**Mobile receipt printer, 80 mm paper**

**Who and why**
- Drivers, market traders and inspectors need to hand over a receipt on the spot.
- They want a battery-powered thermal receipt printer to wear on a belt or lay on a counter. Jobs arrive by short-range radio.

**Paper and print**
- Thermal rolls 80 mm wide, up to 50 mm across, core bore 12 mm or more.
- Also "58 mm" rolls, which measure 57.5 mm.
- Standard receipt format: 72 mm print width, 8 dots/mm.
- At least 40 mm/s; printed length true within 2%.
- The receipt tears off by hand.

**Handling**
- Opens with one thumb, 15 N at most, also when worn and dry.
- Stays open by itself at 75 degrees or more while a roll is changed.
- Paper and battery are changed without tools.

**Power**
- Four full rolls (about 120 m) in an eight-hour shift on one charge.
- Charges from USB-C at 5 V; plug bodies measure up to 12.35 x 6.5 mm.

**Size and mass**
- At most 120 mm wide, 140 mm long and 70 mm deep, with everything that sticks out.
- At most 450 g with battery, without paper.
- Hangs on belts up to 40 mm wide and 4 mm thick.

**Environment**
- Works from -15 to 50 °C.
- IP42 with a roll loaded and the printer shut.
- Falls 1.2 m onto a hard floor on any side, stays shut and still prints.

**Making it**
- 50,000 a year.
- The maker moulds plastics and rubber, works metal and assembles electronics.
- Its grinding machines take metal only.

## Design

**What the roll and the belt decide**

The roll is the largest thing inside: 80 wide and 50 across. Four rolls are 120 m, or 2,400 s at the 50 mm/s I aim for. At 9.5 W that takes 6.3 Wh, so I plan on about 11 Wh. The hard cases are a thumb on the release, a hand leaning on the open cover, and a fall of 1.2 m.

**Roll behind, battery in front**

Stacking the battery under the roll would give the shortest body. Its depth would be cover 1.8 + roll 50 + well floor 1.8 + pack 12 + door 1.8 + belt 4 + clip 2 = 73.4 mm, over the limit of 70. So the roll lies at the rear, using the full depth, and pack, boards and keys lie in front. The back steps in by 6 mm there, and the belt clip lies in that step.

The well's floor is 25.7 from the roll's axis. Its sides stand 81.4 apart at the top and, with draft, 80.5 at the floor. A 12 mm core hangs 1 mm low on the 10 mm spindle, so a full roll rests on the floor until a few tenths have been drawn off it.

**Loading without threading**

A fixed roller would make the user thread paper past the head. I put the rubber platen in the cover instead: drop the roll in, pull out an end, press the cover shut. The price is a gear mesh that parts and a lock that must place the platen exactly.

A catch on the cover's plastic edge would let the head's push bend the cover. Two steel hooks therefore hold the platen's bronze bushes down in slots of the print frame. The slot floors set the gear mesh, and the force closes within the mechanism.

Two torsion springs lift the cover. Wire of 0.6, 12 coils and a mean diameter of 3.2 give 193,000 x 0.13 / (10.8 x 3.2 x 12) = 60 N mm a turn each. Wound 108 degrees when shut, the pair gives 36 N mm, against an estimated 20 from the cover's weight. The cover's tail stops on the hinge knuckle's neck at 84 degrees.

**One pair of springs for head and lock**

Head plate and lock frame swing on the same 3 mm shaft, with two compression springs between them. These press the head against the platen and hold the hooks shut. They are wound in 0.6 wire, 5 outside, with 8 active coils and 21.2 free. The rate is 73,000 x 0.13 / (8 x 4.4³ x 8) = 1.7 N/mm. Squeezed 6.2 mm they give about 10.8 N each. They act 5.5 above the shaft and the platen 8.0, so the head presses with 2 x 10.8 x 5.5 / 8.0 = 15 N.

The button moves 5 mm and pushes a tab 27 mm from the shaft, which turns the hooks about 11 degrees. Without friction it starts at 2 x 10.8 x 5.5 / 27 = 4.4 N. Friction at the hooks adds most of the real force.

The lock frame's web lies in front of the shaft, so a fall on the face swings the hooks open. The frame's 14.2 g, centred 5.6 in front, and 3 g mm from the springs would make 82 g mm. A fall of 1.2 m ends at 4.85 m/s. With an inertia of 2,190 g mm² the frame would take up (82 x 4.85)² / (2 x 2,190) = 36 N mm, and the springs swallow only about 25 before the hooks let go. The left arm therefore runs on behind the shaft, which takes off 14 g mm, and carries a steel weight of 2.4 g, 23.6 from the shaft, which takes off 57. The inertia grows to 3,920, and the 11 g mm left bring (11 x 4.85)² / (2 x 3,920) = 0.4 N mm. I leave them because the button pulls the other way, with 29 g mm, in a fall on the back.

**One dot line in two motor steps**

A dot line is 0.125 mm. On a 10 mm platen, two steps of 18 degrees must be geared down about 25 times. One pair with a 12-tooth pinion would need a wheel of 300 teeth, 150 mm across at module 0.5. I use 12 to 41, 12 to 48, and 12 through an idler of 36 to 22: 25.06 to 1, or 0.1254 mm a line. Paper drag of 5.4 N is 27 N mm at the platen and 1.1 mN m at the motor before gear losses; the motor gives 3.5.

**Two roll widths**

An 80 mm roll runs between the well's walls. For narrow rolls, two discs slide on the spindle and click into notches 1.4 apart. A matching pair of notches leaves 58.2 for a roll of 57.5. The spindle lifts out of open seats.

**Power and the belt side**

The bought pack has two cells, 7.4 V and 1,500 mAh, which is 11.1 Wh. After four rolls, 4.8 Wh is left, or 0.6 W over eight hours of waiting. One cell would double the current for the same power. The belt clip swivels half a turn off the battery door, which has a thumb latch. The port is 16 x 7.

**Keeping drips from the boards**

The housings meet in a lap joint. The keypad has a clamped sealing bead, the port a rubber flap, and the battery contacts a foam seal. A bulkhead stands between paper slot and boards. The paper slot itself is still open.

**Pieces and processes**

At 50,000 a year, moulds and dies pay.
- Housings, well, cover, platen holder and door are injection moulded in PC-ABS, which stays tough in the cold and lets radio through. Walls are about 2, with draft; cross holes take slides.
- The print frame is PBT with 30% glass, because it holds the shafts in line.
- Gears alternate between acetal and nylon, so that no two alike rub.
- Lock frame and head plate are stamped from 1 mm steel and zinc plated; the toothed tear bar is 0.4 stainless strip.
- Pins are cold headed, bushes sintered, and the lock frame's weight is turned from stainless bar.
- The platen cannot be ground here, so its silicone is moulded on the shaft in a seamless tube, to size.

Bought parts are the thermal head, stepper motor, pack, spring contacts, sensor, switches, screws and small hardware.

**Order of assembly**

1. Press the weight into the lock frame. Build head, lock, springs, motor and gears into the print frame, and screw it to the well.
2. Fit platen, bushes and sensor board to the holder, screw the cover on, and pin it to the well through its springs.
3. Fit keypad, light pipe, key board, tear bar and button to the upper housing.
4. Put main board and flap in the lower housing, then the well, and plug in the leads. The leads to the top have slack, so they plug in with it lifted.
5. Close the housings with four screws from below. Add roll holder, contact seal, pack, door and clip.

**Check against the brief**

- Paper: met for both widths. A 76 mm roll is too wide for the discs and loose in the well.
- Print format: met, 576 dots over 72 mm.
- Speed: to be tested; 50 mm/s is 800 steps a second.
- Printed length: not shown yet. The gears are 0.3% off, which leaves 1.7%, or 0.17 mm, for the moulded platen's diameter and its swelling in heat. The swelling has to be worked out and the diameter is to be tested.
- Tearing off: to be tested on the 64-tooth bar.
- Release force: **missed** when worn and dry. I estimate 13 to 14 N at ordinary friction and up to 24 N at high friction. The button needs twice the leverage, which makes 24 / 2 = 12 N at worst and 10 mm of travel instead of 5. A longer arm would bar the spindle's way out, so a lever has to go between button and tab; room for it has to be worked out.
- Open angle: met, 84 degrees, where the springs are still wound 24 degrees and hold the cover back with 2 x 60 x 24 / 360 = 8 N mm.
- Changes without tools: met.
- Four rolls a charge: to be tested, since standby draw is not measured.
- Charging: plug room met, by 0.25 above and below and 0.4 at the tighter end of the port; charging itself is to be tested. A charger that does not ask what the supply can give would need one of 1.5 A, so this one reads what the port offers and draws no more. Weak ports then charge slowly.
- Size: met, 106.7 over the button, 124.9 over the rear ribs, 61.2 from clip to keys.
- Mass: met, 383 g.
- Belt: met, 40.4 by 4.0 inside the clip, with nothing spare in thickness. If it is moulded a tenth tight, its arm gives way, as it does by 3.8 to let the belt past the hook.
- Temperature: to be tested.
- IP42: **missed** at the paper bay, which is open at its slot and at the hinge's ends. Seams, keys and port are designed for it, to be tested. The cover needs a soft lip that lies on the paper, and caps over the hinge's ends; the lip's drag has to be tested, and the caps' room beside the swinging cover has to be worked out.
- Drop: to be tested on all sides, face down first. There the balanced lock frame takes up 0.4 N mm, against about 25 that would let the cover open.
- Radio: to be tested.

Other trade-offs: motor current is set from pack voltage and not measured, so firmware limits the duty. The motor drivers may empty a stored pack in about two months, so the main board needs a switch that cuts them off. The keys have only 0.25 of switch travel, and the sensor's lead has no separate clamp at the hinge, so its bending life has to be worked out. I expect the open cover's ears to bear about 40 N at its edge. A leaning hand can press harder, so this stays open: I have to ask the buyer for a load, and size ears and hinge for it.

I have not yet drawn the changes to button and cover in the model that follows, and I will not release it until both are in.

design.py (build123d, millimetres) builds the pieces and their assembly, and ends with product, the parts list, where each made piece names the folder of its shop programs. Its other words: bodies: what moves as one, the first standing still; joins: how the copies of a body hold; joints: a tree, each at 0 in the pose drawn; holds_by: the pair that keeps a setting, or hand, or load; stops: copies that meet at the end of a range; couples: gears, screws, belts and cables; followers: pushed along until they touch; springs: their two ends; cables: drawn only; order: each copy with the way it comes from, and how far; show: about six seconds of the product at work; pushed: stays until it is moved on; limbs: a latch, tab or flap that bends as part of its piece; yearly: how many are made in a year; spec: the ratings, loads, sizes and flows of such a product. Part 1 of 3:

FILE: design.py
import functools
import math

from build123d import *

# y = 0 is the roll's axis. Pairs are (y, z) in side views and (x, y) in plan; a third number rounds that corner.
# Widths of the well and the mechanism count from the paper's middle.

CUT, KEEP = Mode.SUBTRACT, Mode.INTERSECT
SIDES = (-1, 1)
DRAFT, RIB_DRAFT, PLAY = 1, 0.6, 0.2
WALL, BASE_WALL, THIN = 2, 2.2, 1.8
BOSS_D, PILOT_D, CLEAR_D, HEAD_ROOM_D, SEAT = 4.6, 1.76, 2.5, 5, 1.6  # for 2.2 x 6.5 tapping screws

# Housings
HALF, FRONT, REAR, CORNER_R, EDGE_R = 52.5, 90.5, -23, 24, 3
SEAM, DECK, FACE, PANEL, TOP = 30, 58, 60, 60.5, 61  # heights
SHELL = [(SEAM, HALF, FRONT, REAR, CORNER_R), (38, 52.3, 90.1, -22.5, 24), (46, 52, 89, -21.3, 23), (53, 51.6, 86.3, -17, 21.5),
         (DECK, 51.1, 82.6, -9, 20), (60.2, 50.8, 80.4, -3.5, 19)]  # z, half width, front, rear, corner radius
RIM = [SHELL[-1], (60.8, 50.4, 79.6, -1.5, 18.6), (TOP, 49.8, 78.8, 0, 18)]
BAND_HALF, BAND_FRONT, BAND_R, BAND_FLOOR = 49.1, 78.1, 17, 59.8
COVE = [(TOP + 0.05, 0), (60.5, 0.9), (60.05, 2.4), (BAND_FLOOR, 4.6)]  # z, inset: the band is dished from the rim down to its floor
PANEL_Y, PANEL_CROWN = 39.5, 60.9
PANEL_EDGE = [(44, 38), (43.9, 48), (43.4, 55), (41.2, 60.5), (36.5, 63.1), (28, 64.2), (15, 64.7), (0, 64.9)]  # its right half
PANEL_ARCH = [(38, 60.4), (51, PANEL_CROWN), (66.5, 60.25)]
PANEL_BLEND = [(BAND_FLOOR - 0.05, 1.2), (59.95, 0.5), (60.3, 0.1), (TOP, -0.3)]  # z, outset: its foot runs out into the band
LIP, OPENING_HALF = (35.2, 59), 48.1
LEDGE, LEDGE_END = (44, 46), 22.3
BULKHEAD = (-44, 40), (48.6, 50.1), 47  # x, y, foot: it laps the lock frame's web and shuts the paper slot off from the boards
LAP, LAP_H = 1.1, 1.5
BACK = [(REAR, SEAM), (REAR + 0.6, 0, 8), (20, 0, 5), (26, 6, 5), (FRONT + 5, 6)]  # stepped for the belt clip
STEP = BACK[-1][1]
HOOD_HALF, HOOD_END, HOOD_TOP, HOOD_R = 46, -31.7, 41.8, 19  # the end wall round the paper well
BUMPERS, BUMPER_PITCH, BUMPER_END = 6, 15.6, -34.4  # ribs that meet the floor before the cover does
CASE_SCREWS = [((s * x, y), z) for x, y, z in ((47.5, -13, SEAM), (24, 83, 40)) for s in SIDES]

# Controls
KEY_Y, KEY_W, KEY_X, KEY_TOP = 71, 9, (4.5, 31), 61.2
DIVIDER_W = 6.8
SKIRT, WEB, KEY_RIB = (1.4, 2), (57.2, 57.8), (2.1, 3.3)  # skirt and sealing rib count outward from the keys
KEY_FLANGE, KEY_BEAD, KEY_SQUEEZE, KEY_GAP = 2, (0.5, 0.6), 0.45, 0.3  # a narrow bead seals with a force that the key board can bear
SWITCH_X, SWITCH_H, SWITCH_TRAVEL = sum(KEY_X) / 2, 2.5, 0.25
LED_Y, LED_SLOT = 53.5, (21.2, 3)
LEDS = [(-17.3, 2.5), (-8.8, 1.7), (0, 1.7), (8.8, 1.7), (17.3, 2.5)]  # x, window diameter
BUTTON_Y, BUTTON_W, BUTTON_X, BUTTON_TOP = 12.3, 16, (50.2, 54.2), 52
BUTTON_TRAVEL, STEM_W, STEM_TOP = 5, 5.6, 42

# Battery bay and belt clip
PACK, PACK_Y, PACK_KEY, CONTACT_PITCH = (70, 35, 12), 57.5, 4, 2.54
CONTACTS, CONTACT_WINDOW, SEAL_W, SEAL_T, SEAL_SUNK = 4, (12, 4.5), 2.5, 1.5, 0.7  # the pack squeezes a foam seal round its contacts
BAY_Z = (STEP + THIN, STEP + THIN + PACK[2] + 0.3)
DOOR_HALF, DOOR_Y, LATCH_Y, LATCH_W, CATCH, LATCH_TOP = 38.5, (35.8, 77.7), 56, 14, (44.7, 10.3), 16.7
CONTACT_AT = (-25, LATCH_Y)  # by the door's tongue, which bears the push of pins and seal
# The door's tongue and its U-shaped thumb latch, as (x, z); the barb lies 0.85 over the catch
TONGUE_UNDER = [(-DOOR_HALF - 2, STEP + BASE_WALL + 0.4), (-DOOR_HALF, STEP + BASE_WALL), (0.1 - DOOR_HALF, BAY_Z[0])]
TONGUE_OVER = [(1.7 - DOOR_HALF, BAY_Z[0]), (1.5 - DOOR_HALF, 9.7, 1), (-DOOR_HALF - 2, 9.7, 0.5)]
LATCH_UNDER = [(DOOR_HALF, STEP), (39.3, LATCH_TOP - 1.2, 1.2), (42.2, LATCH_TOP - 1.2, 1.2), (42.8, STEP), (44, STEP), (44.3, CATCH[1] + 0.1), (45.3, CATCH[1] + 0.1)]
LATCH_OVER = [(45.3, 10.9), (43.8, 13.3), (43.3, LATCH_TOP, 2.4), (38.2, LATCH_TOP, 2.4), (37.2, STEP)]
SWIVEL, SHOULDER, CLIP_W, CLIP_FOOT = (0, 84.3), (4, 2.8), 27, 2.5  # half a turn frees the door; the foot nearly fills the shoulder, so that the clip cannot tilt open on its washer
# Its hook closes under a belt of 40 x 4
CLIP_IN = [(27.8, 0.6), (35.2, 5.8, 1.5), (36.5, 5.8, 0.5), (36.8, 2, 0.6), (77.2, 2, 1), (77.5, STEP, 1.5), (89.5, STEP)]
CLIP_OUT = [(89.5, STEP - CLIP_FOOT), (79.6, STEP - CLIP_FOOT, 0.4), (79.3, 0, 2.5), (34.9, 0, 1.5), (34.7, 3, 0.5), (30.3, 0), (27.9, 0)]

# Paper well and roll holder
PAPER_X, WELL_HALF, ROLL = -1, 40.7, (0, 30)
WELL_FLOOR, WELL_BACK, WELL_FRONT, SLOPE_Y, SLOPE = 4.3, -25.9, 28.6, 7, 30  # takes a roll of 50
NOTCH, SHELF_Z, SHELF_END = (9.3, 30.5), 35, 48.5
WELL_RIM = [(NOTCH[0] - 0.8, LEDGE[0]), (*NOTCH, 1), (WELL_FRONT - 1, NOTCH[1], 0.5), (WELL_FRONT - 0.7, SHELF_Z)]
WELL_SCREWS, WELL_SEAT = [(PAPER_X + s * 35, 18) for s in SIDES], 8.5
WARNING_LABEL, WARNING_Y, LOADING_LABEL, LOADING_Y, FILM = (27, 6.5), 15.8, (19, 10), -3, 0.1
SPINDLE_D, SPINDLE_HALF, SPINDLE_TURN, SPINDLE_FLAT = 10, 40, 33, 4.7
JOURNAL_D, JOURNAL_ENDS = 7.5, (-42, 44.2)  # a stub on the left, a slanted nose on the right
NOSE_START, NOSE_D, NOSE_OFFSET = 41.3, 2.6, -1.3
POCKETS, POCKET_PITCH, POCKET_W = 12, 6.4, 3
MARKS, MARK = 39, (43, 0.2, 1.4)  # millimetre marks each way from the middle; their angle, depth and length
TICK_PITCH, TICK = 5, (50, 0.3, 4)
RACK_PITCH, RACK_DEPTH, RACK_FLANK, RACK_ANGLE = 1.4, 1, 58, 222  # the pawls' notches, underneath; a matching pair leaves 58.2 for a roll of 57.5
DISC_D, DISC_T, DISC_X, SPINDLE_FLOAT = 41, 2.8, 27.7, 0.3
SEAT_ENDS = [PAPER_X + end + s * (SPINDLE_FLOAT / 2 + 0.2) for s, end in zip(SIDES, JOURNAL_ENDS)]  # at the top of their draft
KEYWAY, KEYWAY_FLOOR, KEY_L = (-0.5, 2), 0.8, 6  # off the middle, so that a disc goes on one way only; the key stands out of both faces and keeps the disc square
PAWL = (16, 2.1)  # a spring arm whose tooth lies 0.85 deep in a notch; it is bent only while the disc is moved, so it cannot creep

# Cover, drawn shut
HINGE, OPEN, PIN_D = (-28.4, 47), 84, 2  # pin
KNUCKLE_HALF, BARREL_R, BARREL_L, NECK, GUSSET = 42.2, 2.4, 10, 0.8, (-22, 51.8)  # the well's knuckle shuts the hinge line
COVER_HALF, SKIRT_HALF, COVER_EDGE, WING_X, WING_END = 47.7, 46.2, 27, 42.8, 34.5
COVER_OUT = [(-32.9, 47.3), (-32.75, 53.3, 6.5), (12, FACE, 60), (WING_END, FACE)]  # side view
COVER_IN = [(-31.1, 47.7), (-31, 51.75, 4.7), (12.1, FACE - THIN, 58), (WING_END, FACE - THIN)]
COVER_RIBS, COVER_RIB_PITCH, COVER_RIB_H, INNER_RIBS = 15, 5.2, 0.9, (8.5, 27)
COIL_R, WIRE, COILS, COIL_PITCH, COIL_X = 1.6, 0.6, 12, 0.65, (-17, 7)
WELL_LEG, COVER_LEG = (-25, 4.2), (30, 9.1)  # direction, length
GUIDE_Y, GUIDE_Z, GUIDE_RIBS, GUIDE_RIB_PITCH = 26.8, (34.3, 45.8), 8, 10.2
WINDOW, SENSOR_Z, SENSOR = (3.6, 2.8), 38.3, (3.2, 1.7, 1.1)  # the reflective sensor lies 0.8 under the ribs
SENSOR_BOARD_HALF, SENSOR_BOARD_Y, SENSOR_BOARD_T = 8, 25.4, 0.8  # behind the guide
SENSOR_BOARD = [(s * SENSOR_BOARD_HALF, z, 1) for s in SIDES for z in (36.4, 45.6)[::s]]
STUDS, STUD_D, STUD_HEAD, STUD_HOLE_D = [(s * 5.3, 41) for s in SIDES], 1.8, (3, 0.5), 2  # heat-staked over the sensor board
LEAD_PADS_Z = 43.8
BEHIND_GUIDE = Plane((0, SENSOR_BOARD_Y - SENSOR_BOARD_T, 0), x_dir=(-1, 0, 0), z_dir=(0, 1, 0)).location
LUG, EAR_Z, EAR_X, EAR_Y = (40.3, 41.7), (49, 51), 44.2, 11
HOLDER_UNDER = [(3, EAR_Z[0]), (EAR_Y + 4, EAR_Z[0]), (17.5, GUIDE_Z[1])]
HOLDER_TOP = [(16, 57.3), (7, 57.3), (3, 56.7)]  # its tail bears on the cover
GUIDE_BACK = [(GUIDE_Y - 4.7, GUIDE_Z[1]), (GUIDE_Y - 1.5, GUIDE_Z[0])]
LEAD_GROOVE, LEAD_RIB = [(23.3, GUIDE_Z[1]), (24.1, 43), (25.2, 43), (25.3, GUIDE_Z[1])], (41.8, 43)  # for the sensor's lead
PLATEN, PLATEN_D, PLATEN_HALF, CORE_D, CORE_HALF = (25, 52), 10, 38.7, 5, 39
AXLE_D, AXLE_ENDS = 2.5, (-46.8, 48.6)
GEAR_SEAT_D, FLAT_AT = 2.3, 0.8  # knurled
BUSH_D, BUSH_X, FLANGE = 5, (39.1, 46), (6.2, 1)


def toward(point, distance, angle):
    return point[0] + distance * math.cos(math.radians(angle)), point[1] + distance * math.sin(math.radians(angle))


# Gear train of 25.06 : 1, so that two steps of 18 degrees feed 0.125 mm
MODULE, SHIFT, BACKLASH = 0.5, 0.3, 0.12
PINION, FIRST, SECOND, IDLER, PLATEN_TEETH = 12, 41, 48, 36, 22
MESHES = [(PLATEN_TEETH, IDLER, -33.5), (IDLER, PINION, -65), (SECOND, PINION, -10), (FIRST, PINION, 55)]  # teeth, next gear's teeth, its direction
AXES, PHASES = [PLATEN], [0]
for teeth, mate, way in MESHES:
    AXES.append(toward(AXES[-1], MODULE * (teeth + mate) / 2, way))
    PHASES.append(way + 180 + 180 / mate - (PHASES[-1] - way) * teeth / mate)
_, PIVOT, SECOND_AT, FIRST_AT, MOTOR_AT = AXES
GEAR_X, INNER_W, OUTER_W, GEAR_W, PLATEN_GEAR_W = 44.5, 2.4, 1.7, 4.6, 2.5
POST_D, POST_TIP, POST_HEAD = 2.5, (2, 4.2), (4, 0.6)
MOTOR_D, MOTOR_L, MOTOR_SHAFT_D, MOTOR_FLAT, MOTOR_PILOT_D, MOTOR_EAR, EAR_WAY = 15, 16, 1.5, 0.5, 6, 10, -35
MOTOR_SCREWS = [toward(MOTOR_AT, s * MOTOR_EAR, EAR_WAY) for s in SIDES]

# Print frame, head and lock
FRAME_X, FLOOR_TOP, WALL_TOP, MOTOR_WALL_Y = (43.3, 45.3), 37, 50.5, 51
FRAME_SCREWS, FRAME_BOSS_Z = [(PAPER_X + s * 30, 42.5) for s in SIDES], 28.5
SHAFT_D, SHAFT_HEAD, COLLAR = 3, (5, 0.6), (3.6, 2)  # the idler runs on the collar, under the head
SHEET, BEND_R = 1, 1
HEAD_HALF, HEAD_Y, HEAD_Z = 39.2, 29.6, (40, 55)
HEAD_LEAN, HEAD_SWING = 3, 6.5  # it leans forward at rest, so that the platen pushes it back 0.8
LEAN = Pos(0, *PIVOT) * Rot(X=HEAD_LEAN) * Pos(0, -PIVOT[0], -PIVOT[1])
PLATE_Y, PLATE_HALF, LEG_X, LEG_W, LEG_Z = HEAD_Y + 1, 41.6, 30, 6, 35.8
PLATE_EAR = [(PLATE_Y + 2, 40.5), (41, 40.5, 3), (41, 47.5, 3), (PLATE_Y + 2, 47.5)]
LOCK_Y, LOCK_Z, LOCK_HALF, LOCK_SWING = 47, (44, 53.5), 43, 11
STIFFENER_HALF, STIFFENER_END = 33, 53  # a flange keeps the springs from bowing the web
HOOK_WAY, HOOK_WEDGE = 152, 7  # a self-locking wedge draws the bush down, 1.5 degrees before the lock's stop
HOOK_FACE = toward(PIVOT, math.dist(PIVOT, PLATEN) * math.cos(math.radians(HOOK_WEDGE)) + BUSH_D / 2, HOOK_WAY)
HOOK = [toward(HOOK_FACE, 1, HOOK_WAY + 90), toward(HOOK_FACE, 3.2, HOOK_WAY - 90)]
ARM_TOP = [(LOCK_Y - BEND_R, LOCK_Z[1]), (43, LOCK_Z[1], 2), (35, 48.8, 4), (22.8, 49.2, 1)]
ARM_BACK = [(22.3, 56.6, 0.8), (20, 55.6, 2), (18, 50.5, 5), (19.5, 45, 3)]
ARM_UNDER = [(28, 41.5, 5), (38, 39.5, 4), (43, LOCK_Z[0], 1), (LOCK_Y - BEND_R, LOCK_Z[0])]
TAB_Y, TAB_Z, TAB_END = 10, (36.5, 40), 47
TAB_ARM = [(14.5, TAB_Z[1], 1), (TAB_Y + 2, TAB_Z[1]), (TAB_Y + 2, TAB_Z[0]), (18, TAB_Z[0], 3)]
TAIL = [(16, 42, 1), (10, 42, 2.5), (10, 36, 2.5), (18, 36, 3)]  # carries a weight, so that a fall on the face does not swing the lock open
WEIGHT_AT, WEIGHT, WEIGHT_STUB = (13.5, 39), (8.5, 5.4), 3
SPRING_X, SPRING_Z, SPRING_D, SPRING_WIRE, PEG = 24, 49.5, 5, 0.6, (3.5, 0.6)
PLATE_PEG_Z = SPRING_Z + 0.3
STOP_Y, SPRING_SEAT = ((LEAN * Pos(0, PLATE_Y + SHEET, z)).position.Y for z in (LEG_Z, PLATE_PEG_Z - SPRING_D / 2))
SPRING_L = LOCK_Y - SPRING_SEAT
TEAR_HALF, TEAR_T, TEAR_R, TEAR_ANGLE, TEAR_BLADE, TEAR_FOOT = 41.25, 0.4, 0.6, 52, 6, 7.2
TEAR_AT, TEETH, TOOTH_H = (36.5, 54.2), 64, 0.8  # the foot clears the head springs, which rise as the lock swings
TEAR_SCREWS, EARTH_LUG = [(PAPER_X + s * 33, 40.8) for s in SIDES], (7, 0.4)
DETECTOR_AT, DETECTOR_X, DETECTOR_PEGS = (32.5, 51.5), -47.2, 3
DETECTOR_TRAVEL, DETECTOR_PRESSED = 2, 1.3

# Boards and USB-C port
BOARD_T, KEY_BOARD_Z, MAIN_BOARD_Z = 1.6, 52, 23.3
KEY_BOARD = [(s * x, y, r) for s in SIDES for x, y, r in [(36, 50.5, 1), (36, 66, 1), (41.5, 66, 1), (41.5, 75, 2), (35, 79, 4)][::s]]
KEY_SCREWS = [(s * x, y) for x, y in ((24, 57), (38, KEY_Y)) for s in SIDES] + [(0, KEY_Y)]  # three in line draw the keypad's seal tight
BOARD_SLOTS = [(x + u, y, 1) for x, _ in FRAME_SCREWS for u, y in ((-1.7, 38), (-1.7, 45.5), (1.7, 45.5), (1.7, 38))]  # for the ribs under the print frame
MAIN_BOARD = [(-44, 38, 1), *BOARD_SLOTS, (43.5, 38, 1), (43.5, 78.5, 6), (-44, 78.5, 6), (-44, 64, 1), (-49, 64, 1), (-49, 48, 1), (-44, 48, 1)]
MAIN_SCREWS = [(s * 40.5, y) for y in (43, 69) for s in SIDES]
PLUGS = {"head": (-1, 45.5), "motor": (36.6, 55), "keys": (22, 73), "sensor": (-31, 50.5), "cover": (-23.5, 50.5), "earth": (20, 65)}  # on the main board
KEY_PLUG = (32.6, 57.5)
SOCKET_Y, PORT_Y, PORT_W, PORT_H = 56, 54.5, 16, 7  # clears a USB-C plug of 12.35 x 6.5 beside the open flap
FLAP_PEG, FLAP_PEG_D, FLAP_Z, FLAP_LIP = (-47.2, 41), 2.8, 25.3, 0.35


def about(x):
    return -x, x


def span(middle, size):
    return middle - size / 2, middle + size / 2


def outline(points):
    """A face through the points, with the corners rounded that have a radius."""
    with BuildSketch() as sketch:
        Polygon(*[p[:2] for p in points], align=None)
        for p in points:
            if len(p) > 2 and p[2]:
                fillet(sketch.vertices().sort_by_distance((*p[:2], 0))[0], p[2])
    face = sketch.face()
    return face if face.normal_at().Z > 0 else -face


def rectangle(x, y, r=0, rear_r=None):
    rear_r = r if rear_r is None else rear_r
    return outline([(x[0], y[0], rear_r), (x[1], y[0], rear_r), (x[1], y[1], r), (x[0], y[1], r)])


def grown(face, by):
    return Face(face.outer_wire().offset_2d(by, kind=Kind.INTERSECTION))


def drafted(face, z, draft=DRAFT, mode=Mode.ADD):
    """Extrudes a plan from z[0] to z[1], narrowing on the way."""
    solid = Solid.extrude(face, (0, 0, abs(z[1] - z[0])))
    if draft:
        solid = solid.draft(solid.faces().sort_by(Axis.Z)[1:-1], Plane.XY, draft)
    add(Pos(Z=z[0]) * (solid if z[1] > z[0] else solid.mirror(Plane.XY)), mode=mode)


def pad(x, y, z, r=0, draft=DRAFT, mode=Mode.ADD):
    drafted(rectangle(sorted(x), sorted(y), r), z, draft, mode)


def boss(places, z, d, draft=RIB_DRAFT, mode=Mode.ADD):
    """Round bosses or holes of diameter d at z[0], narrowing to z[1]."""
    h = abs(z[1] - z[0])
    plane = Plane((0, 0, z[0]), z_dir=(0, 0, z[1] - z[0]))
    solid = Solid.make_cone(d / 2, d / 2 - h * math.tan(math.radians(draft)), h, plane) if draft else Solid.make_cylinder(d / 2, h, plane)
    add([Pos(*p) * solid for p in places], mode=mode)


def across(profile, x, mode=Mode.ADD):
    """Extrudes a side view from x[0] to x[1]."""
    face = profile if isinstance(profile, Face) else outline(profile)
    add(Solid.extrude(Plane.YZ.offset(x[0]) * face, (x[1] - x[0], 0, 0)), mode=mode)


def along(profile, y, mode=Mode.ADD):
    """Extrudes a front view of (x, z) from y[0] to y[1]."""
    add(Solid.extrude(Plane.XZ.offset(-y[0]) * outline(profile), (0, y[1] - y[0], 0)), mode=mode)


def rod(at, x, d, mode=Mode.ADD):
    add(Solid.make_cylinder(d / 2, abs(x[1] - x[0]), Plane((min(x), *at), z_dir=(1, 0, 0))), mode=mode)


def turned(profile):
    """Revolves (r, z) points about z."""
    revolve(Plane.XZ * outline(profile), Axis.Z)


def key_plan(side, more=0):
    r = KEY_W / 2 + more
    inner, outer = side * (KEY_X[0] - more), side * (KEY_X[1] + more)
    return outline([(inner, KEY_Y - r, 0.6), (outer, KEY_Y - r, r - 0.1), (outer, KEY_Y + r, r - 0.1), (inner, KEY_Y + r, 0.6)])


def round_keys(more, z, mode=Mode.ADD):
    """The outline round both keys, grown by more."""
    pad(about(KEY_X[1] + more), span(KEY_Y, KEY_W + 2 * more), z, 2.2 + more, 0, mode)


def seam_plan(inset):
    return rectangle(about(HALF - inset), (REAR + inset, FRONT - inset), CORNER_R - inset, EDGE_R - inset)


def lap(inset, more=0):
    """The lower housing's tongue, or with more room the upper housing's rebate."""
    with BuildPart() as strip:
        drafted(seam_plan(inset), (SEAM, SEAM + LAP_H + more), 0)
        drafted(seam_plan(BASE_WALL + more), (SEAM, TOP), 0, CUT)
        pad(about(60), (-40, -8 - more), (SEAM, TOP), draft=0, mode=CUT)
        pad((40, 60), span(BUTTON_Y, BUTTON_W + 5.6 - 2 * more), (SEAM, TOP), draft=0, mode=CUT)
        pad((-60, -40), span(PORT_Y, PORT_W + 2 - 2 * more), (SEAM, TOP), draft=0, mode=CUT)
    return strip.part

def pack_plan(more=0):
    """One corner is cut, so that the pack goes in one way only."""
    x, (y0, y1) = PACK[0] / 2, span(PACK_Y, PACK[1])
    return grown(outline([(-x, y0, 1), (x, y0, 1), (x, y1 - PACK_KEY, 1), (x - PACK_KEY, y1, 1), (-x, y1, 1)]), more or 0.001)


def contact_plan(more=0):
    return rectangle(*(span(at, size + 2 * more) for at, size in zip(CONTACT_AT, CONTACT_WINDOW)), 1 + more)


def door_plan(more=0):
    return rectangle(about(DOOR_HALF + more), (DOOR_Y[0] - more, DOOR_Y[1] + more), 3 + more)


def latch_pocket(mode=Mode.ADD):
    """Room for the door's latch, and for a finger at the pack's end."""
    pad((PACK[0] / 2 - 1, CATCH[0]), span(LATCH_Y, LATCH_W + 0.6), (STEP, LATCH_TOP + 0.3), draft=3.2, mode=mode)


def shell_section(z, half, front, rear, r, rear_r=EDGE_R):
    return Pos(Z=z) * rectangle(about(half), (rear, front), r, rear_r).outer_wire()


@functools.cache
def upper_body(wall=0):
    """The upper housing's outside, or the room inside a wall."""
    sections = []
    for k, (z, half, front, rear, r) in enumerate(SHELL[:-1] if wall else SHELL):
        below, above = SHELL[max(k - 1, 0)], SHELL[min(k + 1, len(SHELL) - 1)]
        brow, tail = (wall * math.hypot(1, (above[i] - below[i]) / (above[0] - below[0])) for i in (2, 3))
        sections.append(shell_section(z, half - wall, front - brow, rear + tail, r - wall, EDGE_R - wall))
    return Solid.make_loft(sections)

@functools.cache
def upper_room(wall):
    """The room, less the solid cheeks above the ledges and the wall behind the button."""
    with BuildPart() as room:
        add(upper_body(wall))
        less = WALL - wall
        pad(about(60), (-40, LEDGE_END + 0.2 - less), (TOP, LEDGE[0] + less), draft=RIB_DRAFT, mode=CUT)
        y = span(BUTTON_Y, BUTTON_W + 4.4 - 2 * less)
        pad((BUTTON_X[0] - 2 + less / 2, 60), y, (LEDGE[1], SEAM - 1), draft=RIB_DRAFT, mode=CUT)
    return room.part


def dished_band():
    plan = lambda inset: rectangle(about(BAND_HALF - inset), (PANEL_Y - 1 + inset / 3, BAND_FRONT - inset), BAND_R - inset, 0)
    return Solid.make_loft([Pos(Z=z) * plan(inset).outer_wire() for z, inset in COVE])


def arched_panel():
    (half, rear), (_, front), sections = PANEL_EDGE[0], PANEL_EDGE[-1], []
    for z, more in PANEL_BLEND:
        right = [(x * (1 + more / half), y + more * (y - rear) / (front - rear), z) for x, y in PANEL_EDGE]
        points = right + [(-x, y, z) for x, y, z in right[-2::-1]]
        sections.append(Wire([Edge.make_spline(points), Edge.make_line(points[-1], points[0])]))
    with BuildSketch() as arch:
        with BuildLine():
            ThreePointArc(*PANEL_ARCH)
            Polyline(PANEL_ARCH[-1], (PANEL_ARCH[-1][0], DECK), (PANEL_ARCH[0][0], DECK), PANEL_ARCH[0])
        make_face()
    with BuildPart() as panel:
        add(Solid.make_loft(sections))
        across(arch.face(), about(60), KEEP)
    return panel.part


def make_upper_housing():
    with BuildPart() as inside:
        for place, z in CASE_SCREWS:
            top = LEDGE[0] + 1 if z == SEAM else DECK
            boss([place], (top, z), BOSS_D + 0.3)
            if z == SEAM:
                pad((place[0], math.copysign(HALF, place[0])), span(place[1], 3), (top, SEAM), draft=RIB_DRAFT)
        add(upper_body(WALL / 2), mode=KEEP)
        rib = (KEY_BOARD_Z + BOARD_T + KEY_FLANGE + KEY_BEAD[1] - KEY_SQUEEZE, DECK + 0.5)
        round_keys(KEY_RIB[1], rib)
        round_keys(KEY_RIB[0], rib, CUT)
        for s in SIDES:  # these catch the print frame in a drop
            pad(span(PAPER_X + s * sum(FRAME_X) / 2, 1.4), (44.5, SHELF_END), (DECK + 0.5, WALL_TOP + PLAY), draft=RIB_DRAFT)
        pad(*BULKHEAD[:2], (DECK + 0.5, BULKHEAD[2]), draft=RIB_DRAFT)
        boss(KEY_SCREWS, (DECK + 0.5, KEY_BOARD_Z + BOARD_T), BOSS_D)
        for place, lug in zip(TEAR_SCREWS, (0, EARTH_LUG[1])):
            boss([place], (DECK + 0.5, TEAR_AT[1] + TEAR_T + lug), BOSS_D)
    with BuildPart() as housing:
        add([upper_body(), Solid.make_loft([shell_section(*row) for row in RIM])])
        add(upper_room(WALL), mode=CUT)
        add(lap(LAP, PLAY), mode=CUT)
        add(inside)
        for place, z in CASE_SCREWS:
            boss([place], (z, z + 12), PILOT_D, mode=CUT)
        boss(KEY_SCREWS, (KEY_BOARD_Z, BAND_FLOOR - 0.75), PILOT_D, 0, CUT)
        boss(TEAR_SCREWS, (TEAR_AT[1], PANEL - 0.8), PILOT_D, 0, CUT)
        # Control face: a dished band round an arched panel, and a bevel down to the paper slot
        add(dished_band(), mode=CUT)
        add(arched_panel())
        bevel = (2 * PANEL_Y - LIP[0], 2 * PANEL - LIP[1])
        across([LIP, bevel, (LIP[0] - 1, bevel[1]), (LIP[0] - 1, LIP[1])], about(OPENING_HALF + 0.3), CUT)
        pad(about(DIVIDER_W / 2), span(KEY_Y, KEY_W), (BAND_FLOOR, TOP - 0.1), 1, 25)
        for s in SIDES:
            drafted(key_plan(s, PLAY), (TOP, DECK - 0.1), 0, CUT)
        pad(about(LED_SLOT[0] / 2), span(LED_Y, LED_SLOT[1]), (PANEL_CROWN, PANEL_CROWN - 0.8), 1.4, 35, CUT)
        for x, d in LEDS:
            boss([(x, LED_Y)], (TOP, DECK), d, 0, CUT)
        # Opening for the cover, and the ledges that lie on the well
        pad(about(OPENING_HALF + 0.15), (-40, LIP[0]), (TOP, LEDGE[1]), draft=RIB_DRAFT, mode=CUT)
        drafted(ledge_plan(), (LEDGE[1] + 0.1, LEDGE[0] - 0.1), 0, CUT)
        pad(span(PAPER_X, 2 * (WELL_HALF + THIN + 0.4)), (-40, -15), (SEAM, LEDGE[0]), draft=RIB_DRAFT, mode=CUT)
        # Recess and slot for the release button
        pad((BUTTON_X[0] - 0.5, 60), span(BUTTON_Y, BUTTON_W + 1), (TOP, SEAM - 1), draft=RIB_DRAFT, mode=CUT)
        pad((46, 60), span(BUTTON_Y, STEM_W + 0.6), (SEAM, STEM_TOP), draft=RIB_DRAFT, mode=CUT)
    return housing.part


def ledge_plan():
    """The gap between the ledges, with notches for the spindle and the hooks."""
    seat = JOURNAL_D / 2 + 0.6
    edge = lambda end: [(WELL_HALF, -40), (WELL_HALF, -seat), (end, -seat), (end, seat), (WELL_HALF, seat), (WELL_HALF, NOTCH[0]), (44, NOTCH[0])]
    right = [(PAPER_X + u, y) for u, y in edge(45)] + [(43, 19.5), (OPENING_HALF - 0.4, 19.5), (OPENING_HALF - 0.4, 25)]
    left = [(PAPER_X - u, y) for u, y in edge(43.6)]
    return outline(right + (left + [(-45, 18), (0.4 - OPENING_HALF, 21.5), (0.4 - OPENING_HALF, 25)])[::-1])


@functools.cache
def lower_body(wall=0):
    """The lower housing's outside, or the room inside a wall."""
    profile = outline([(REAR - 0.2, SEAM + 10), *BACK[1:], (BACK[-1][0], SEAM + 10)])
    with BuildPart() as body:
        drafted(rectangle(about(HALF - wall), (-40, FRONT - wall), CORNER_R - wall, 0), (SEAM, -1))
        across(grown(profile, -wall) if wall else profile, about(60), KEEP)
        under = [e for e in body.edges() if e.center().Z < STEP + wall + 0.1 or e.center().Y < 0 and e.center().Z < SEAM - 1]
        fillet([e for e in under if abs(e.center().X) > 1 or e.center().Y > FRONT - 5], EDGE_R - wall)
        inset = wall * THIN / BASE_WALL  # the button's recess runs on down the flank, so that the wall shuts the way under its stem
        pad((BUTTON_X[0] - 0.3 - inset, 60), span(BUTTON_Y, BUTTON_W + 1.6 + 2 * inset), (-1, SEAM + 1), draft=RIB_DRAFT, mode=CUT)
    return body.part


@functools.cache
def hood_body(wall=0):
    """The end wall's outside up to the seam, or the room inside a wall."""
    top, lean = HOOD_TOP + 1 if wall else SEAM, math.tan(math.radians(DRAFT))
    inset = wall - (top - SEAM) * lean
    with BuildPart() as body:
        across([(HOOD_END + inset, top), (HOOD_END + wall + SEAM * lean, wall, HOOD_R - wall), (0, wall), (0, top)], about(60))
        pad(about(HOOD_HALF - inset), (-40, -14), (top, -1), mode=KEEP)
        fillet([e for e in body.edges() if abs(e.center().X) > 1 and e.center().Y < -16 and e.center().Z < top - 1], EDGE_R - wall)
    return body.part


def make_lower_housing():
    with BuildPart() as inside:
        drafted(pack_plan(0.6 + THIN), (STEP, BAY_Z[1] + THIN))
        drafted(door_plan(THIN), (STEP, BAY_Z[0] + THIN), 0)
        for end, top in ((CATCH[0] - 1.2, LATCH_TOP + 0.3 + THIN), (HALF, CATCH[1])):
            pad((PACK[0] / 2 + 1, end), span(LATCH_Y, LATCH_W + 4), (STEP, top))
        boss([SWIVEL], (STEP, STEP + 7.5), 7.6)
        pad(about(2), (DOOR_Y[1] - 1, FRONT), (STEP, STEP + 6), draft=RIB_DRAFT)
        boss(MAIN_SCREWS, (STEP, MAIN_BOARD_Z), BOSS_D + 0.3)
        boss(WELL_SCREWS, (0, WELL_SEAT - SEAT), BOSS_D + 0.4)
        for s in SIDES:
            pad(span(PAPER_X + s * 30, 2), (-8, 0), (0, WELL_FLOOR - THIN), draft=0)
        for (x, y), z in CASE_SCREWS:
            if z == SEAM:
                boss([(x, y)], (0, z), HEAD_ROOM_D + 3.3)
            else:
                pad(span(x, HEAD_ROOM_D + 3.4), (y - 1, FRONT), (STEP, SEAM), draft=RIB_DRAFT)
        for x, y in FRAME_SCREWS:  # these catch the print frame in a drop
            pad(span(x, 2), (38.2, y + BOSS_D / 2), (BAY_Z[1] + 1, FRAME_BOSS_Z - PLAY), draft=RIB_DRAFT)
        for x, y in MAIN_SCREWS:
            pad((x, math.copysign(36, x)), span(y, 4), (STEP, BAY_Z[1] + THIN), draft=RIB_DRAFT)
        pad((-HALF, FLAP_PEG[0] + 2), span(FLAP_PEG[1], 4), (STEP, FLAP_Z), 1, RIB_DRAFT)
        add(lower_body(BASE_WALL / 2), mode=KEEP)
        for place, z in CASE_SCREWS[2:]:
            boss([place], (STEP + 2, z), HEAD_ROOM_D + 3.1)
        boss([FLAP_PEG], (FLAP_Z, FLAP_Z + 3), FLAP_PEG_D, 0)
    with BuildPart() as housing:
        add([lower_body(), hood_body()])
        drafted(rectangle(about(HOOD_HALF - 0.1), (HOOD_END + 0.1, REAR - PLAY), 0, EDGE_R), (SEAM, HOOD_TOP), RIB_DRAFT)
        for k in range(BUMPERS):
            for end in (12, HOOD_TOP):
                pad(span((k - (BUMPERS - 1) / 2) * BUMPER_PITCH, THIN), (BUMPER_END, HOOD_END + 4), (SEAM, end), 0.6, RIB_DRAFT)
        add([lower_body(BASE_WALL), hood_body(BASE_WALL)], mode=CUT)
        add([lap(LAP + 0.15), inside.part])
        pad((-60, -49.5), span(PORT_Y, PORT_W + 0.2), (SEAM + 2, SEAM - PORT_H), draft=RIB_DRAFT, mode=CUT)
        drafted(door_plan(PLAY), (STEP, BAY_Z[0]), 0, CUT)
        latch_pocket(CUT)
        pad((CATCH[0] - 3, CATCH[0] + 4), span(LATCH_Y, LATCH_W - 1), (STEP, CATCH[1] - THIN), 2, 0, CUT)  # for the thumb
        drafted(pack_plan(0.6), (STEP, BAY_Z[1]), mode=CUT)
        drafted(contact_plan(), (BAY_Z[1] - 1, MAIN_BOARD_Z), 0, CUT)
        drafted(contact_plan(SEAL_W + PLAY), (BAY_Z[1] - 0.1, BAY_Z[1] + SEAL_SUNK), 0, CUT)
        for x, z in ((-DOOR_HALF - 3, (STEP + BASE_WALL, STEP + 4.5)), (-DOOR_HALF - PLAY, (STEP, STEP + 3))):  # for the door's tongue
            pad((x, 1 - PACK[0] / 2), span(LATCH_Y, LATCH_W + 1), z, draft=0, mode=CUT)
        boss([SWIVEL], (STEP, STEP + 6), 4, 0, CUT)
        boss(MAIN_SCREWS, (MAIN_BOARD_Z, MAIN_BOARD_Z - 9), PILOT_D, mode=CUT)
        boss(WELL_SCREWS, (WELL_SEAT, 1.3), PILOT_D, 0, CUT)
        for place, z in CASE_SCREWS:
            boss([place], (0, z - SEAT), HEAD_ROOM_D + 0.6, mode=CUT)
            boss([place], (z, z - SEAT), CLEAR_D, 0, CUT)
        for (x, y), _ in CASE_SCREWS[2:]:  # cored up to the wall
            pad(span(x, HEAD_ROOM_D), (y, FRONT - 2.6), (STEP, SEAM - WALL), 1, RIB_DRAFT, CUT)
    return housing.part


def slope_z(y):
    return WELL_FLOOR + (y - SLOPE_Y) * math.tan(math.radians(SLOPE))


@functools.cache
def trough(wall):
    """The room for the roll and the spindle's ends, or the outside of a wall round it."""
    top = LEDGE[0] + 2
    roll = outline([(WELL_BACK, top), (WELL_BACK + 0.4, WELL_FLOOR, 17.5), (SLOPE_Y, WELL_FLOOR, 8), (WELL_FRONT, slope_z(WELL_FRONT), 5), (WELL_FRONT + 0.4, top)])
    r = JOURNAL_D / 2 + PLAY
    seat = outline([(-r - 0.4, top), (-r, ROLL[1] - JOURNAL_D / 2, r - 0.2), (r, ROLL[1] - JOURNAL_D / 2, r - 0.2), (r + 0.4, top)])
    solids = []
    for face, (left, right) in ((roll, span(PAPER_X, 2 * WELL_HALF)), (seat, SEAT_ENDS)):
        with BuildPart() as part:
            across(grown(face, wall) if wall else face, about(60))
            pad((left - wall, right + wall), about(60), (top, 0), draft=RIB_DRAFT, mode=KEEP)
        solids.append(part.part)
    return solids[0].fuse(solids[1])


def spring_pockets(mode=Mode.ADD):
    for x in COIL_X:
        pad((x - 1, x + COIL_L + 1), span(HINGE[0], 10), (HINGE[1] + BARREL_R + 0.1, HINGE[1] - BARREL_R), draft=3.2, mode=mode)


def make_paper_well():
    (y, z), knuckle = HINGE, span(PAPER_X, 2 * KNUCKLE_HALF)
    with BuildPart() as well:
        add(trough(THIN))
        pad(span(PAPER_X, 78), (WELL_FRONT + 1, SHELF_END), (SHELF_Z, SHELF_Z - THIN), 1, 0)
        boss(FRAME_SCREWS, (SHELF_Z, FRAME_BOSS_Z), BOSS_D)
        for x, boss_y in FRAME_SCREWS:
            pad(span(x, 1.3), (WELL_FRONT + 1, boss_y), (SHELF_Z, SHELF_Z - 5), draft=RIB_DRAFT)
        boss(WELL_SCREWS, (WELL_SEAT + 4, WELL_SEAT - SEAT), HEAD_ROOM_D + 3)
        add(trough(0), mode=CUT)
        pad((SEAT_ENDS[0] - 0.45, 0), about(1.9), (LEDGE[0] + 2, ROLL[1] - 1.8), draft=RIB_DRAFT, mode=CUT)  # relief for the spindle's gate mark
        across([(-40, LEDGE[0]), *WELL_RIM, (50, SHELF_Z), (50, TOP), (-40, TOP)], about(60), CUT)
        boss(WELL_SCREWS, (WELL_SEAT + 6, WELL_SEAT), HEAD_ROOM_D + 0.2, mode=CUT)
        boss(WELL_SCREWS, (WELL_SEAT, 0), CLEAR_D, 0, CUT)
        boss(FRAME_SCREWS, (SHELF_Z, SHELF_Z - 7), PILOT_D, 0, CUT)
        pad(span(PAPER_X, 18), (32, 36), (SHELF_Z, SHELF_Z - THIN), 1, 0, CUT)  # for the head's ribbon
        # The knuckle stands on a thick neck, on which the open cover stops; gussets tie its ends to the side walls
        rod(HINGE, knuckle, 2 * BARREL_R)
        across([(WELL_BACK - 1, 32), (WELL_BACK - 0.1, LEDGE[0]), (y + BARREL_R - 0.1, z), (y - NECK - 0.02, z), (y - NECK + 0.07, 39)], knuckle)
        for s in SIDES:
            pad([PAPER_X + s * u for u in (WELL_HALF + 0.05, KNUCKLE_HALF - 0.05)], (y + 1.4, GUSSET[0]), (LEDGE[0] - 0.5, GUSSET[1]), draft=RIB_DRAFT)
        pad((knuckle[1] - 0.5, HOOD_HALF - BASE_WALL), (y - NECK + 0.2, REAR - 0.8), (HOOD_TOP, HOOD_TOP - THIN), draft=0)  # roofs the lead's way into the housing
        rod(HINGE, about(60), PIN_D + PLAY, CUT)
        pad((knuckle[0] + BARREL_L, knuckle[1] - BARREL_L), span(y, PIN_D + 2 * PLAY), (z + BARREL_R, z), mode=CUT)  # open between the barrels
        spring_pockets(CUT)
        for x in COIL_X:  # slots for the legs of the cover springs
            under = toward(HINGE, COIL_R + WIRE / 2, WELL_LEG[0] - 90)
            across([under, toward(under, 5, WELL_LEG[0]), (y + 4, z), HINGE], span(x, 1), CUT)
    return well.part


def make_label(size):
    with BuildPart() as label:
        pad(about(size[0] / 2), about(size[1] / 2), (0, FILM), 0.5, 0)
    return label.part


def make_warning_label():
    return make_label(WARNING_LABEL)


def make_loading_label():
    return make_label(LOADING_LABEL)


def groove(angle, depth, length=7):
    """A V-groove across the spindle, so many degrees round from its pockets; its ends lie along the pull."""
    r, a = SPINDLE_D / 2, math.radians(angle)
    half, y = (depth + 0.1) / math.tan(math.radians(RACK_FLANK)), r * math.sin(a)
    cut = Rot(X=-angle) * Solid.extrude(Plane.XZ.offset(-5) * outline([(0, r - depth), (half, r + 0.1), (-half, r + 0.1)]), (0, -10, 0))
    return cut & Pos(Y=y) * Box(5, length * abs(math.cos(a)), 20, mode=Mode.PRIVATE)

def make_roll_spindle():
    r, journal, (left, right) = SPINDLE_D / 2, JOURNAL_D / 2, JOURNAL_ENDS
    shoulder = [(SPINDLE_HALF - 0.4, r), (SPINDLE_HALF, r - 0.4), (SPINDLE_HALF, journal)]
    notches = [s * x for s in SIDES for k in range(-30, 30) if 0.7 < (x := DISC_X + k * RACK_PITCH) < SPINDLE_HALF - 1]
    mark, tick, notch = groove(*MARK), groove(*TICK), groove(RACK_ANGLE, RACK_DEPTH)
    with BuildPart() as spindle:
        revolve(outline([(left, 0), (left, journal - 0.3), (left + 0.3, journal), *[(-x, y) for x, y in shoulder[::-1]], *shoulder, (NOSE_START, journal), (NOSE_START, 0)]), Axis.X)
        add(Solid.make_loft([Wire.make_circle(d / 2, Plane((x, y, 0), (0, 1, 0), (1, 0, 0))) for x, y, d in ((NOSE_START, 0, JOURNAL_D), (right, NOSE_OFFSET, NOSE_D))]))
        for k in range(POCKETS):
            pad(span((k - (POCKETS - 1) / 2) * POCKET_PITCH, POCKET_PITCH - 1.2), about(POCKET_W / 2), (r, 0.8), 0.4, mode=CUT)
        pad(about(50), (SPINDLE_FLAT - 0.1, r + 1), (r, 0), mode=CUT)
        pad(about(50), KEYWAY, (-r, -KEYWAY_FLOOR), mode=CUT)
        add([Pos(X=x) * (mark if x % TICK_PITCH else tick) for x in range(-MARKS, MARKS + 1)], mode=CUT)
        add([Pos(X=x) * notch for x in notches], mode=CUT)
    return spindle.part


def make_guide_disc():
    """Its pawl lies beside the bore, on +y; the key stands opposite the spindle's pockets."""
    r, (length, thick) = SPINDLE_D / 2 + 0.1, PAWL
    key = lambda outer: Rot(Z=RACK_ANGLE) * rectangle((KEYWAY[0] + 0.15, KEYWAY[1] - 0.15), (-outer, -KEYWAY_FLOOR - 0.1))
    with BuildPart() as disc:
        with BuildSketch(Plane.XY.offset(-DISC_T / 2)):
            Circle(DISC_D / 2)
            Circle(r, mode=CUT)
            add(rectangle((-2.6, length), (r - 1.3, r + thick + 1.5), 0.6), mode=CUT)
            add(rectangle((-1.3, length), (r + 0.1, r + 0.1 + thick)))
            add(key(r + 1))
            with PolarLocations(14, 5, 95, 300):
                Circle(3.2, mode=CUT)
        extrude(amount=DISC_T)
        chamfer(disc.edges().filter_by(GeomType.CIRCLE).group_by(SortBy.RADIUS)[-1], 0.4)
        for s in SIDES:
            drafted(key(JOURNAL_D / 2 - 0.5), (s * DISC_T / 2, s * KEY_L / 2), RIB_DRAFT)
        tip, flank = SPINDLE_D / 2 - RACK_DEPTH, math.tan(math.radians(RACK_FLANK))
        across([(tip + abs(u) * flank, u) for u in (-0.8, -0.1, 0.1, 0.8)], about(1.3))
    return disc.part

def make_cover():
    y, z = HINGE
    skin = COVER_OUT + COVER_IN[::-1]
    plan = [(SKIRT_HALF, -40), (SKIRT_HALF, -20), (COVER_HALF, -18), (COVER_HALF, WING_END, 1), (WING_X, WING_END, 1), (WING_X, COVER_EDGE, 0.6)]
    with BuildPart() as walls:
        for s in SIDES:
            pad((s * (SKIRT_HALF - THIN), s * 50), (-40, 6), (FACE, LEDGE[1] + 0.4), draft=RIB_DRAFT)
            pad((PAPER_X + s * (KNUCKLE_HALF + 0.1), s * 50), (-40, y + 2.85), (FACE, z), draft=RIB_DRAFT)
        pad(LEAD_RIB, (y + 2, 4), (FACE, 50), draft=RIB_DRAFT)  # the sensor's lead is pressed in between this rib and the skirt
        across([(a + 0.5, b - 0.5, *r) for a, b, *r in COVER_OUT] + [(WING_END, 40), (-32, 40)], about(SKIRT_HALF), KEEP)
    with BuildPart() as cover:
        across(skin, about(60))
        pad(about(60), (COVER_EDGE - 4, WING_END), (FACE - 0.5, FACE + COVER_RIB_H), draft=0)
        pad(about(WING_X), (COVER_EDGE - 5, WING_END), (FACE, TOP + 1), draft=0, mode=CUT)
        drafted(outline(plan + [(-a, *b) for a, *b in plan[::-1]]), (40, TOP + 1), 0, KEEP)
        add(walls)
        for k in range(COVER_RIBS):
            across([(10, FACE - 0.8), (18, FACE + COVER_RIB_H, 10), (COVER_EDGE, FACE + COVER_RIB_H, 0.5), (COVER_EDGE, FACE - 0.8)], span((k - COVER_RIBS // 2) * COVER_RIB_PITCH, 1.2))
        ears = [(PAPER_X + s * EAR_X, EAR_Y) for s in SIDES]
        boss(ears, (FACE - 1, EAR_Z[1]), BOSS_D)
        boss(ears, (EAR_Z[1], FACE - 1.6), PILOT_D, 0, CUT)
        for s in SIDES:
            rod(HINGE, (PAPER_X + s * (KNUCKLE_HALF + 0.25), s * SKIRT_HALF), 5.4)
            for u in INNER_RIBS:
                pad(span(PAPER_X + s * u, 1), (14, COVER_EDGE - 0.1), (FACE - 1, FACE - THIN - 0.6), draft=0)
            pad([PAPER_X + s * u for u in LUG], (PLATEN[0] - 2, COVER_EDGE - 0.1), (FACE - 1, PLATEN[1] + BUSH_D / 2), draft=RIB_DRAFT)  # shuts the bush's slot
        rod(HINGE, about(60), PIN_D + 0.05, CUT)
        rod(PLATEN, (GEAR_X, 60), MODULE * (PLATEN_TEETH + 2 + 2 * SHIFT) + 1.4, CUT)  # 0.7 clear of the platen gear
    return cover.part


def sensor_recess():
    return outline([(s * (SENSOR_BOARD_HALF + more), y) for s in SIDES for more, y in ((0.6, 20), (0.3, SENSOR_BOARD_Y))[::s]])


def make_platen_holder(staked=True):
    (y, z), (low, high), r = PLATEN, GUIDE_Z, BUSH_D / 2 + 0.25
    cheek = [*HOLDER_UNDER, (GUIDE_Y - 1.5, low), (GUIDE_Y, low), (GUIDE_Y, high), (y + r + 1.8, 49.5), (y + r + 1.7, z + 3, 0.5), (y + r + 0.1, z + 3),
             (y + r, z - r, r - 0.1), (y - r, z - r, r - 0.1), (y - r - 0.1, z + 3), (y - r - 2, z + 3), *HOLDER_TOP]
    with BuildPart() as holder:
        for s in SIDES:
            for end in (low - 1, TOP):
                pad([s * u for u in LUG], (0, 40), (high, end), draft=RIB_DRAFT)
        across(cheek, about(60), KEEP)
        across([*GUIDE_BACK, (GUIDE_Y, low), (GUIDE_Y, high)], about(LUG[0] + 0.5))
        across(LEAD_GROOVE, about(LUG[0] - 0.2), CUT)
        drafted(sensor_recess(), GUIDE_Z, 0, CUT)
        head = STUD_HEAD if staked else (STUD_D, STUD_HEAD[1] * (STUD_HEAD[0] / STUD_D) ** 2)
        for d, z0, z1 in ((STUD_D, 0, SENSOR_BOARD_T), (head[0], -head[1], 0)):
            add([BEHIND_GUIDE * Pos(*at, z0) * Solid.make_cylinder(d / 2, z1 - z0) for at in STUDS])
        pad((LUG[0] - 1, LUG[1] + 1), span(6.5, 2), (HOLDER_TOP[1][1], HOLDER_TOP[1][1] - 0.8), draft=0, mode=CUT)  # the cover shuts the lead in here
        extrude(Plane.XZ.offset(-GUIDE_Y) * rectangle(about(33.3), (low + 0.8, high + 1), 0, 5), 0.2, mode=CUT)
        for k in range(GUIDE_RIBS):
            x = (k - (GUIDE_RIBS - 1) / 2) * GUIDE_RIB_PITCH
            drafted(outline([(x - 0.7, GUIDE_Y - 0.2), (x + 0.7, GUIDE_Y - 0.2), (x + 0.25, GUIDE_Y + 0.5), (x - 0.25, GUIDE_Y + 0.5)]), GUIDE_Z, 0)
        pad(about(WINDOW[0] / 2), (20, 30), span(SENSOR_Z, WINDOW[1]), draft=0, mode=CUT)
        for s in SIDES:
            lead_in = [(s * (LUG[1] - 0.6), low), (s * (LUG[1] + 0.1), low), (s * (LUG[1] + 0.1), low + 6)]  # centres the cover between the hooks
            along(lead_in, (20, 30), CUT)
            pad((s * (LUG[0] + 0.1), s * (EAR_X + 2.4)), span(EAR_Y, 8), EAR_Z, 0.5, 0)
            boss([(s * EAR_X, EAR_Y)], EAR_Z, CLEAR_D, 0, CUT)
    return holder.part


def pin_profile(head, steps):
    """(r, z) of a headed pin: the head lies below z = 0, steps are (diameter, end) of the shank."""
    points, z = [(0, -head[1]), (head[0] / 2 - 0.2, -head[1]), (head[0] / 2, 0.2 - head[1]), (head[0] / 2, 0)], 0
    for d, end in steps:
        points += [(d / 2, z), (d / 2, end)]
        z = end
    return points[:-1] + [(d / 2, z - 0.4), (d / 2 - 0.25, z), (0, z)]


# The step of a shank that is pressed into its hole is knurled
HINGE_PIN = pin_profile((3.2, 0.6), [(PIN_D + 0.1, 3), (PIN_D, 2 * SKIRT_HALF)])
SUPPORT_SHAFT = pin_profile(SHAFT_HEAD, [COLLAR, (SHAFT_D + 0.08, COLLAR[1] + 2), (SHAFT_D, COLLAR[1] + 2 * FRAME_X[1])])
GEAR_PIN = pin_profile(POST_HEAD, [(POST_D, GEAR_W + 2 * PLAY), (POST_TIP[0] + 0.02, GEAR_W + 2 * PLAY + POST_TIP[1])])
LOCK_WEIGHT = pin_profile(WEIGHT, [(WEIGHT_STUB + 0.03, SHEET)])


def make_pin(profile):
    with BuildPart() as pin:
        turned(profile)
    return pin.part


def make_hinge_pin():
    return make_pin(HINGE_PIN)


def make_support_shaft():
    return make_pin(SUPPORT_SHAFT)


def make_gear_pin():
    return make_pin(GEAR_PIN)


def make_lock_weight():
    return make_pin(LOCK_WEIGHT)


WRAP = 360 * COILS + WELL_LEG[0] + 180 - COVER_LEG[0] - OPEN
COIL_L = WRAP / 360 * COIL_PITCH
LEGS = [(0, toward((0, 0), COIL_R, WELL_LEG[0] - 90), *WELL_LEG), (COIL_L, toward((0, 0), COIL_R, COVER_LEG[0] + OPEN + 90), COVER_LEG[0] + OPEN, COVER_LEG[1])]


def make_cover_spring():
    with BuildPart() as spring:
        x = (-WIRE / 2 - 0.02, COIL_L + WIRE / 2 + 0.02)
        rod((0, 0), x, 2 * COIL_R + WIRE + 0.04)
        rod((0, 0), x, 2 * COIL_R - WIRE - 0.04, CUT)
        for x, root, way, length in LEGS:
            add(Solid.make_cylinder(WIRE / 2, length, Plane((x, *root), z_dir=(0, *toward((0, 0), 1, way)))))
    return spring.part


def make_platen_shaft():
    (left, right), r, core, seat = AXLE_ENDS, AXLE_D / 2, CORE_D / 2, GEAR_SEAT_D / 2
    step = right - PLATEN_GEAR_W
    with BuildPart() as shaft:
        turned([(0, left), (r - 0.3, left), (r, left + 0.3), (r, -CORE_HALF), (core, -CORE_HALF), (core, CORE_HALF), (r, CORE_HALF), (r, step - 0.3),
                (seat, step), (seat, right - 0.3), (seat - 0.3, right), (0, right)])
        pad((FLAT_AT, 5), about(5), (step, right), draft=0, mode=CUT)
    return shaft.part


def make_platen_rubber(d=PLATEN_D):
    # Its face is moulded seamless and to size in a honed tube, not ground
    with BuildPart() as rubber:
        turned([(CORE_D / 2, -PLATEN_HALF), (d / 2, -PLATEN_HALF, 0.5), (d / 2, PLATEN_HALF, 0.5), (CORE_D / 2, PLATEN_HALF)])
    return rubber.part


def make_platen_bush():
    bore, length = AXLE_D / 2 + 0.03, BUSH_X[1] - BUSH_X[0]
    with BuildPart() as bush:
        turned([(bore, 0), (FLANGE[0] / 2, 0), (FLANGE[0] / 2, FLANGE[1]), (BUSH_D / 2, FLANGE[1]), (BUSH_D / 2, length), (bore, length)])
    return bush.part


def teeth_plan(teeth, shift):
    """Involute teeth of 20 degrees, one centred on +x."""
    pitch, pressure = MODULE * teeth / 2, math.radians(20)
    base, root, tip = pitch * math.cos(pressure), pitch - MODULE * (1.25 - shift), pitch + MODULE * (1 + shift)
    involute = lambda a: math.tan(a) - a
    at_base = (MODULE * (math.pi / 2 + 2 * shift * math.tan(pressure)) - BACKLASH / 2) / (2 * pitch) + involute(pressure)
    point = lambda r, side, k: toward((0, 0), r, 360 * k / teeth + side * math.degrees(at_base - involute(math.acos(min(base / r, 1)))))
    radii, edges = (root, (root + tip) / 2, tip), []
    for k in range(teeth):
        edges += [Edge.make_three_point_arc(*(point(r, -1, k) for r in radii)), Edge.make_line(point(tip, -1, k), point(tip, 1, k)),
                  Edge.make_three_point_arc(*(point(r, 1, k) for r in radii[::-1])), Edge.make_line(point(root, 1, k), point(root, -1, k + 1))]
    return Face(Wire(edges))


def make_gear(rings, bore, flat=None, sunk=None):
    """rings: (teeth, shift, z) of each row of teeth; flat: how far the flat of a D-shaped bore lies from the axis; sunk: the head that it takes."""
    with BuildSketch() as hole:
        Circle(bore / 2)
        if flat:
            split(bisect_by=Plane.YZ.offset(flat), keep=Keep.BOTTOM)
    with BuildPart() as gear:
        for teeth, shift, z in rings:
            drafted(teeth_plan(teeth, shift), z, 0)
        extrude(hole.sketch, GEAR_W, mode=CUT)
        if sunk:
            boss([(0, 0)], (z[1], z[1] - sunk[1] - 0.1), sunk[0] + 0.5, 0, CUT)
    return gear.part
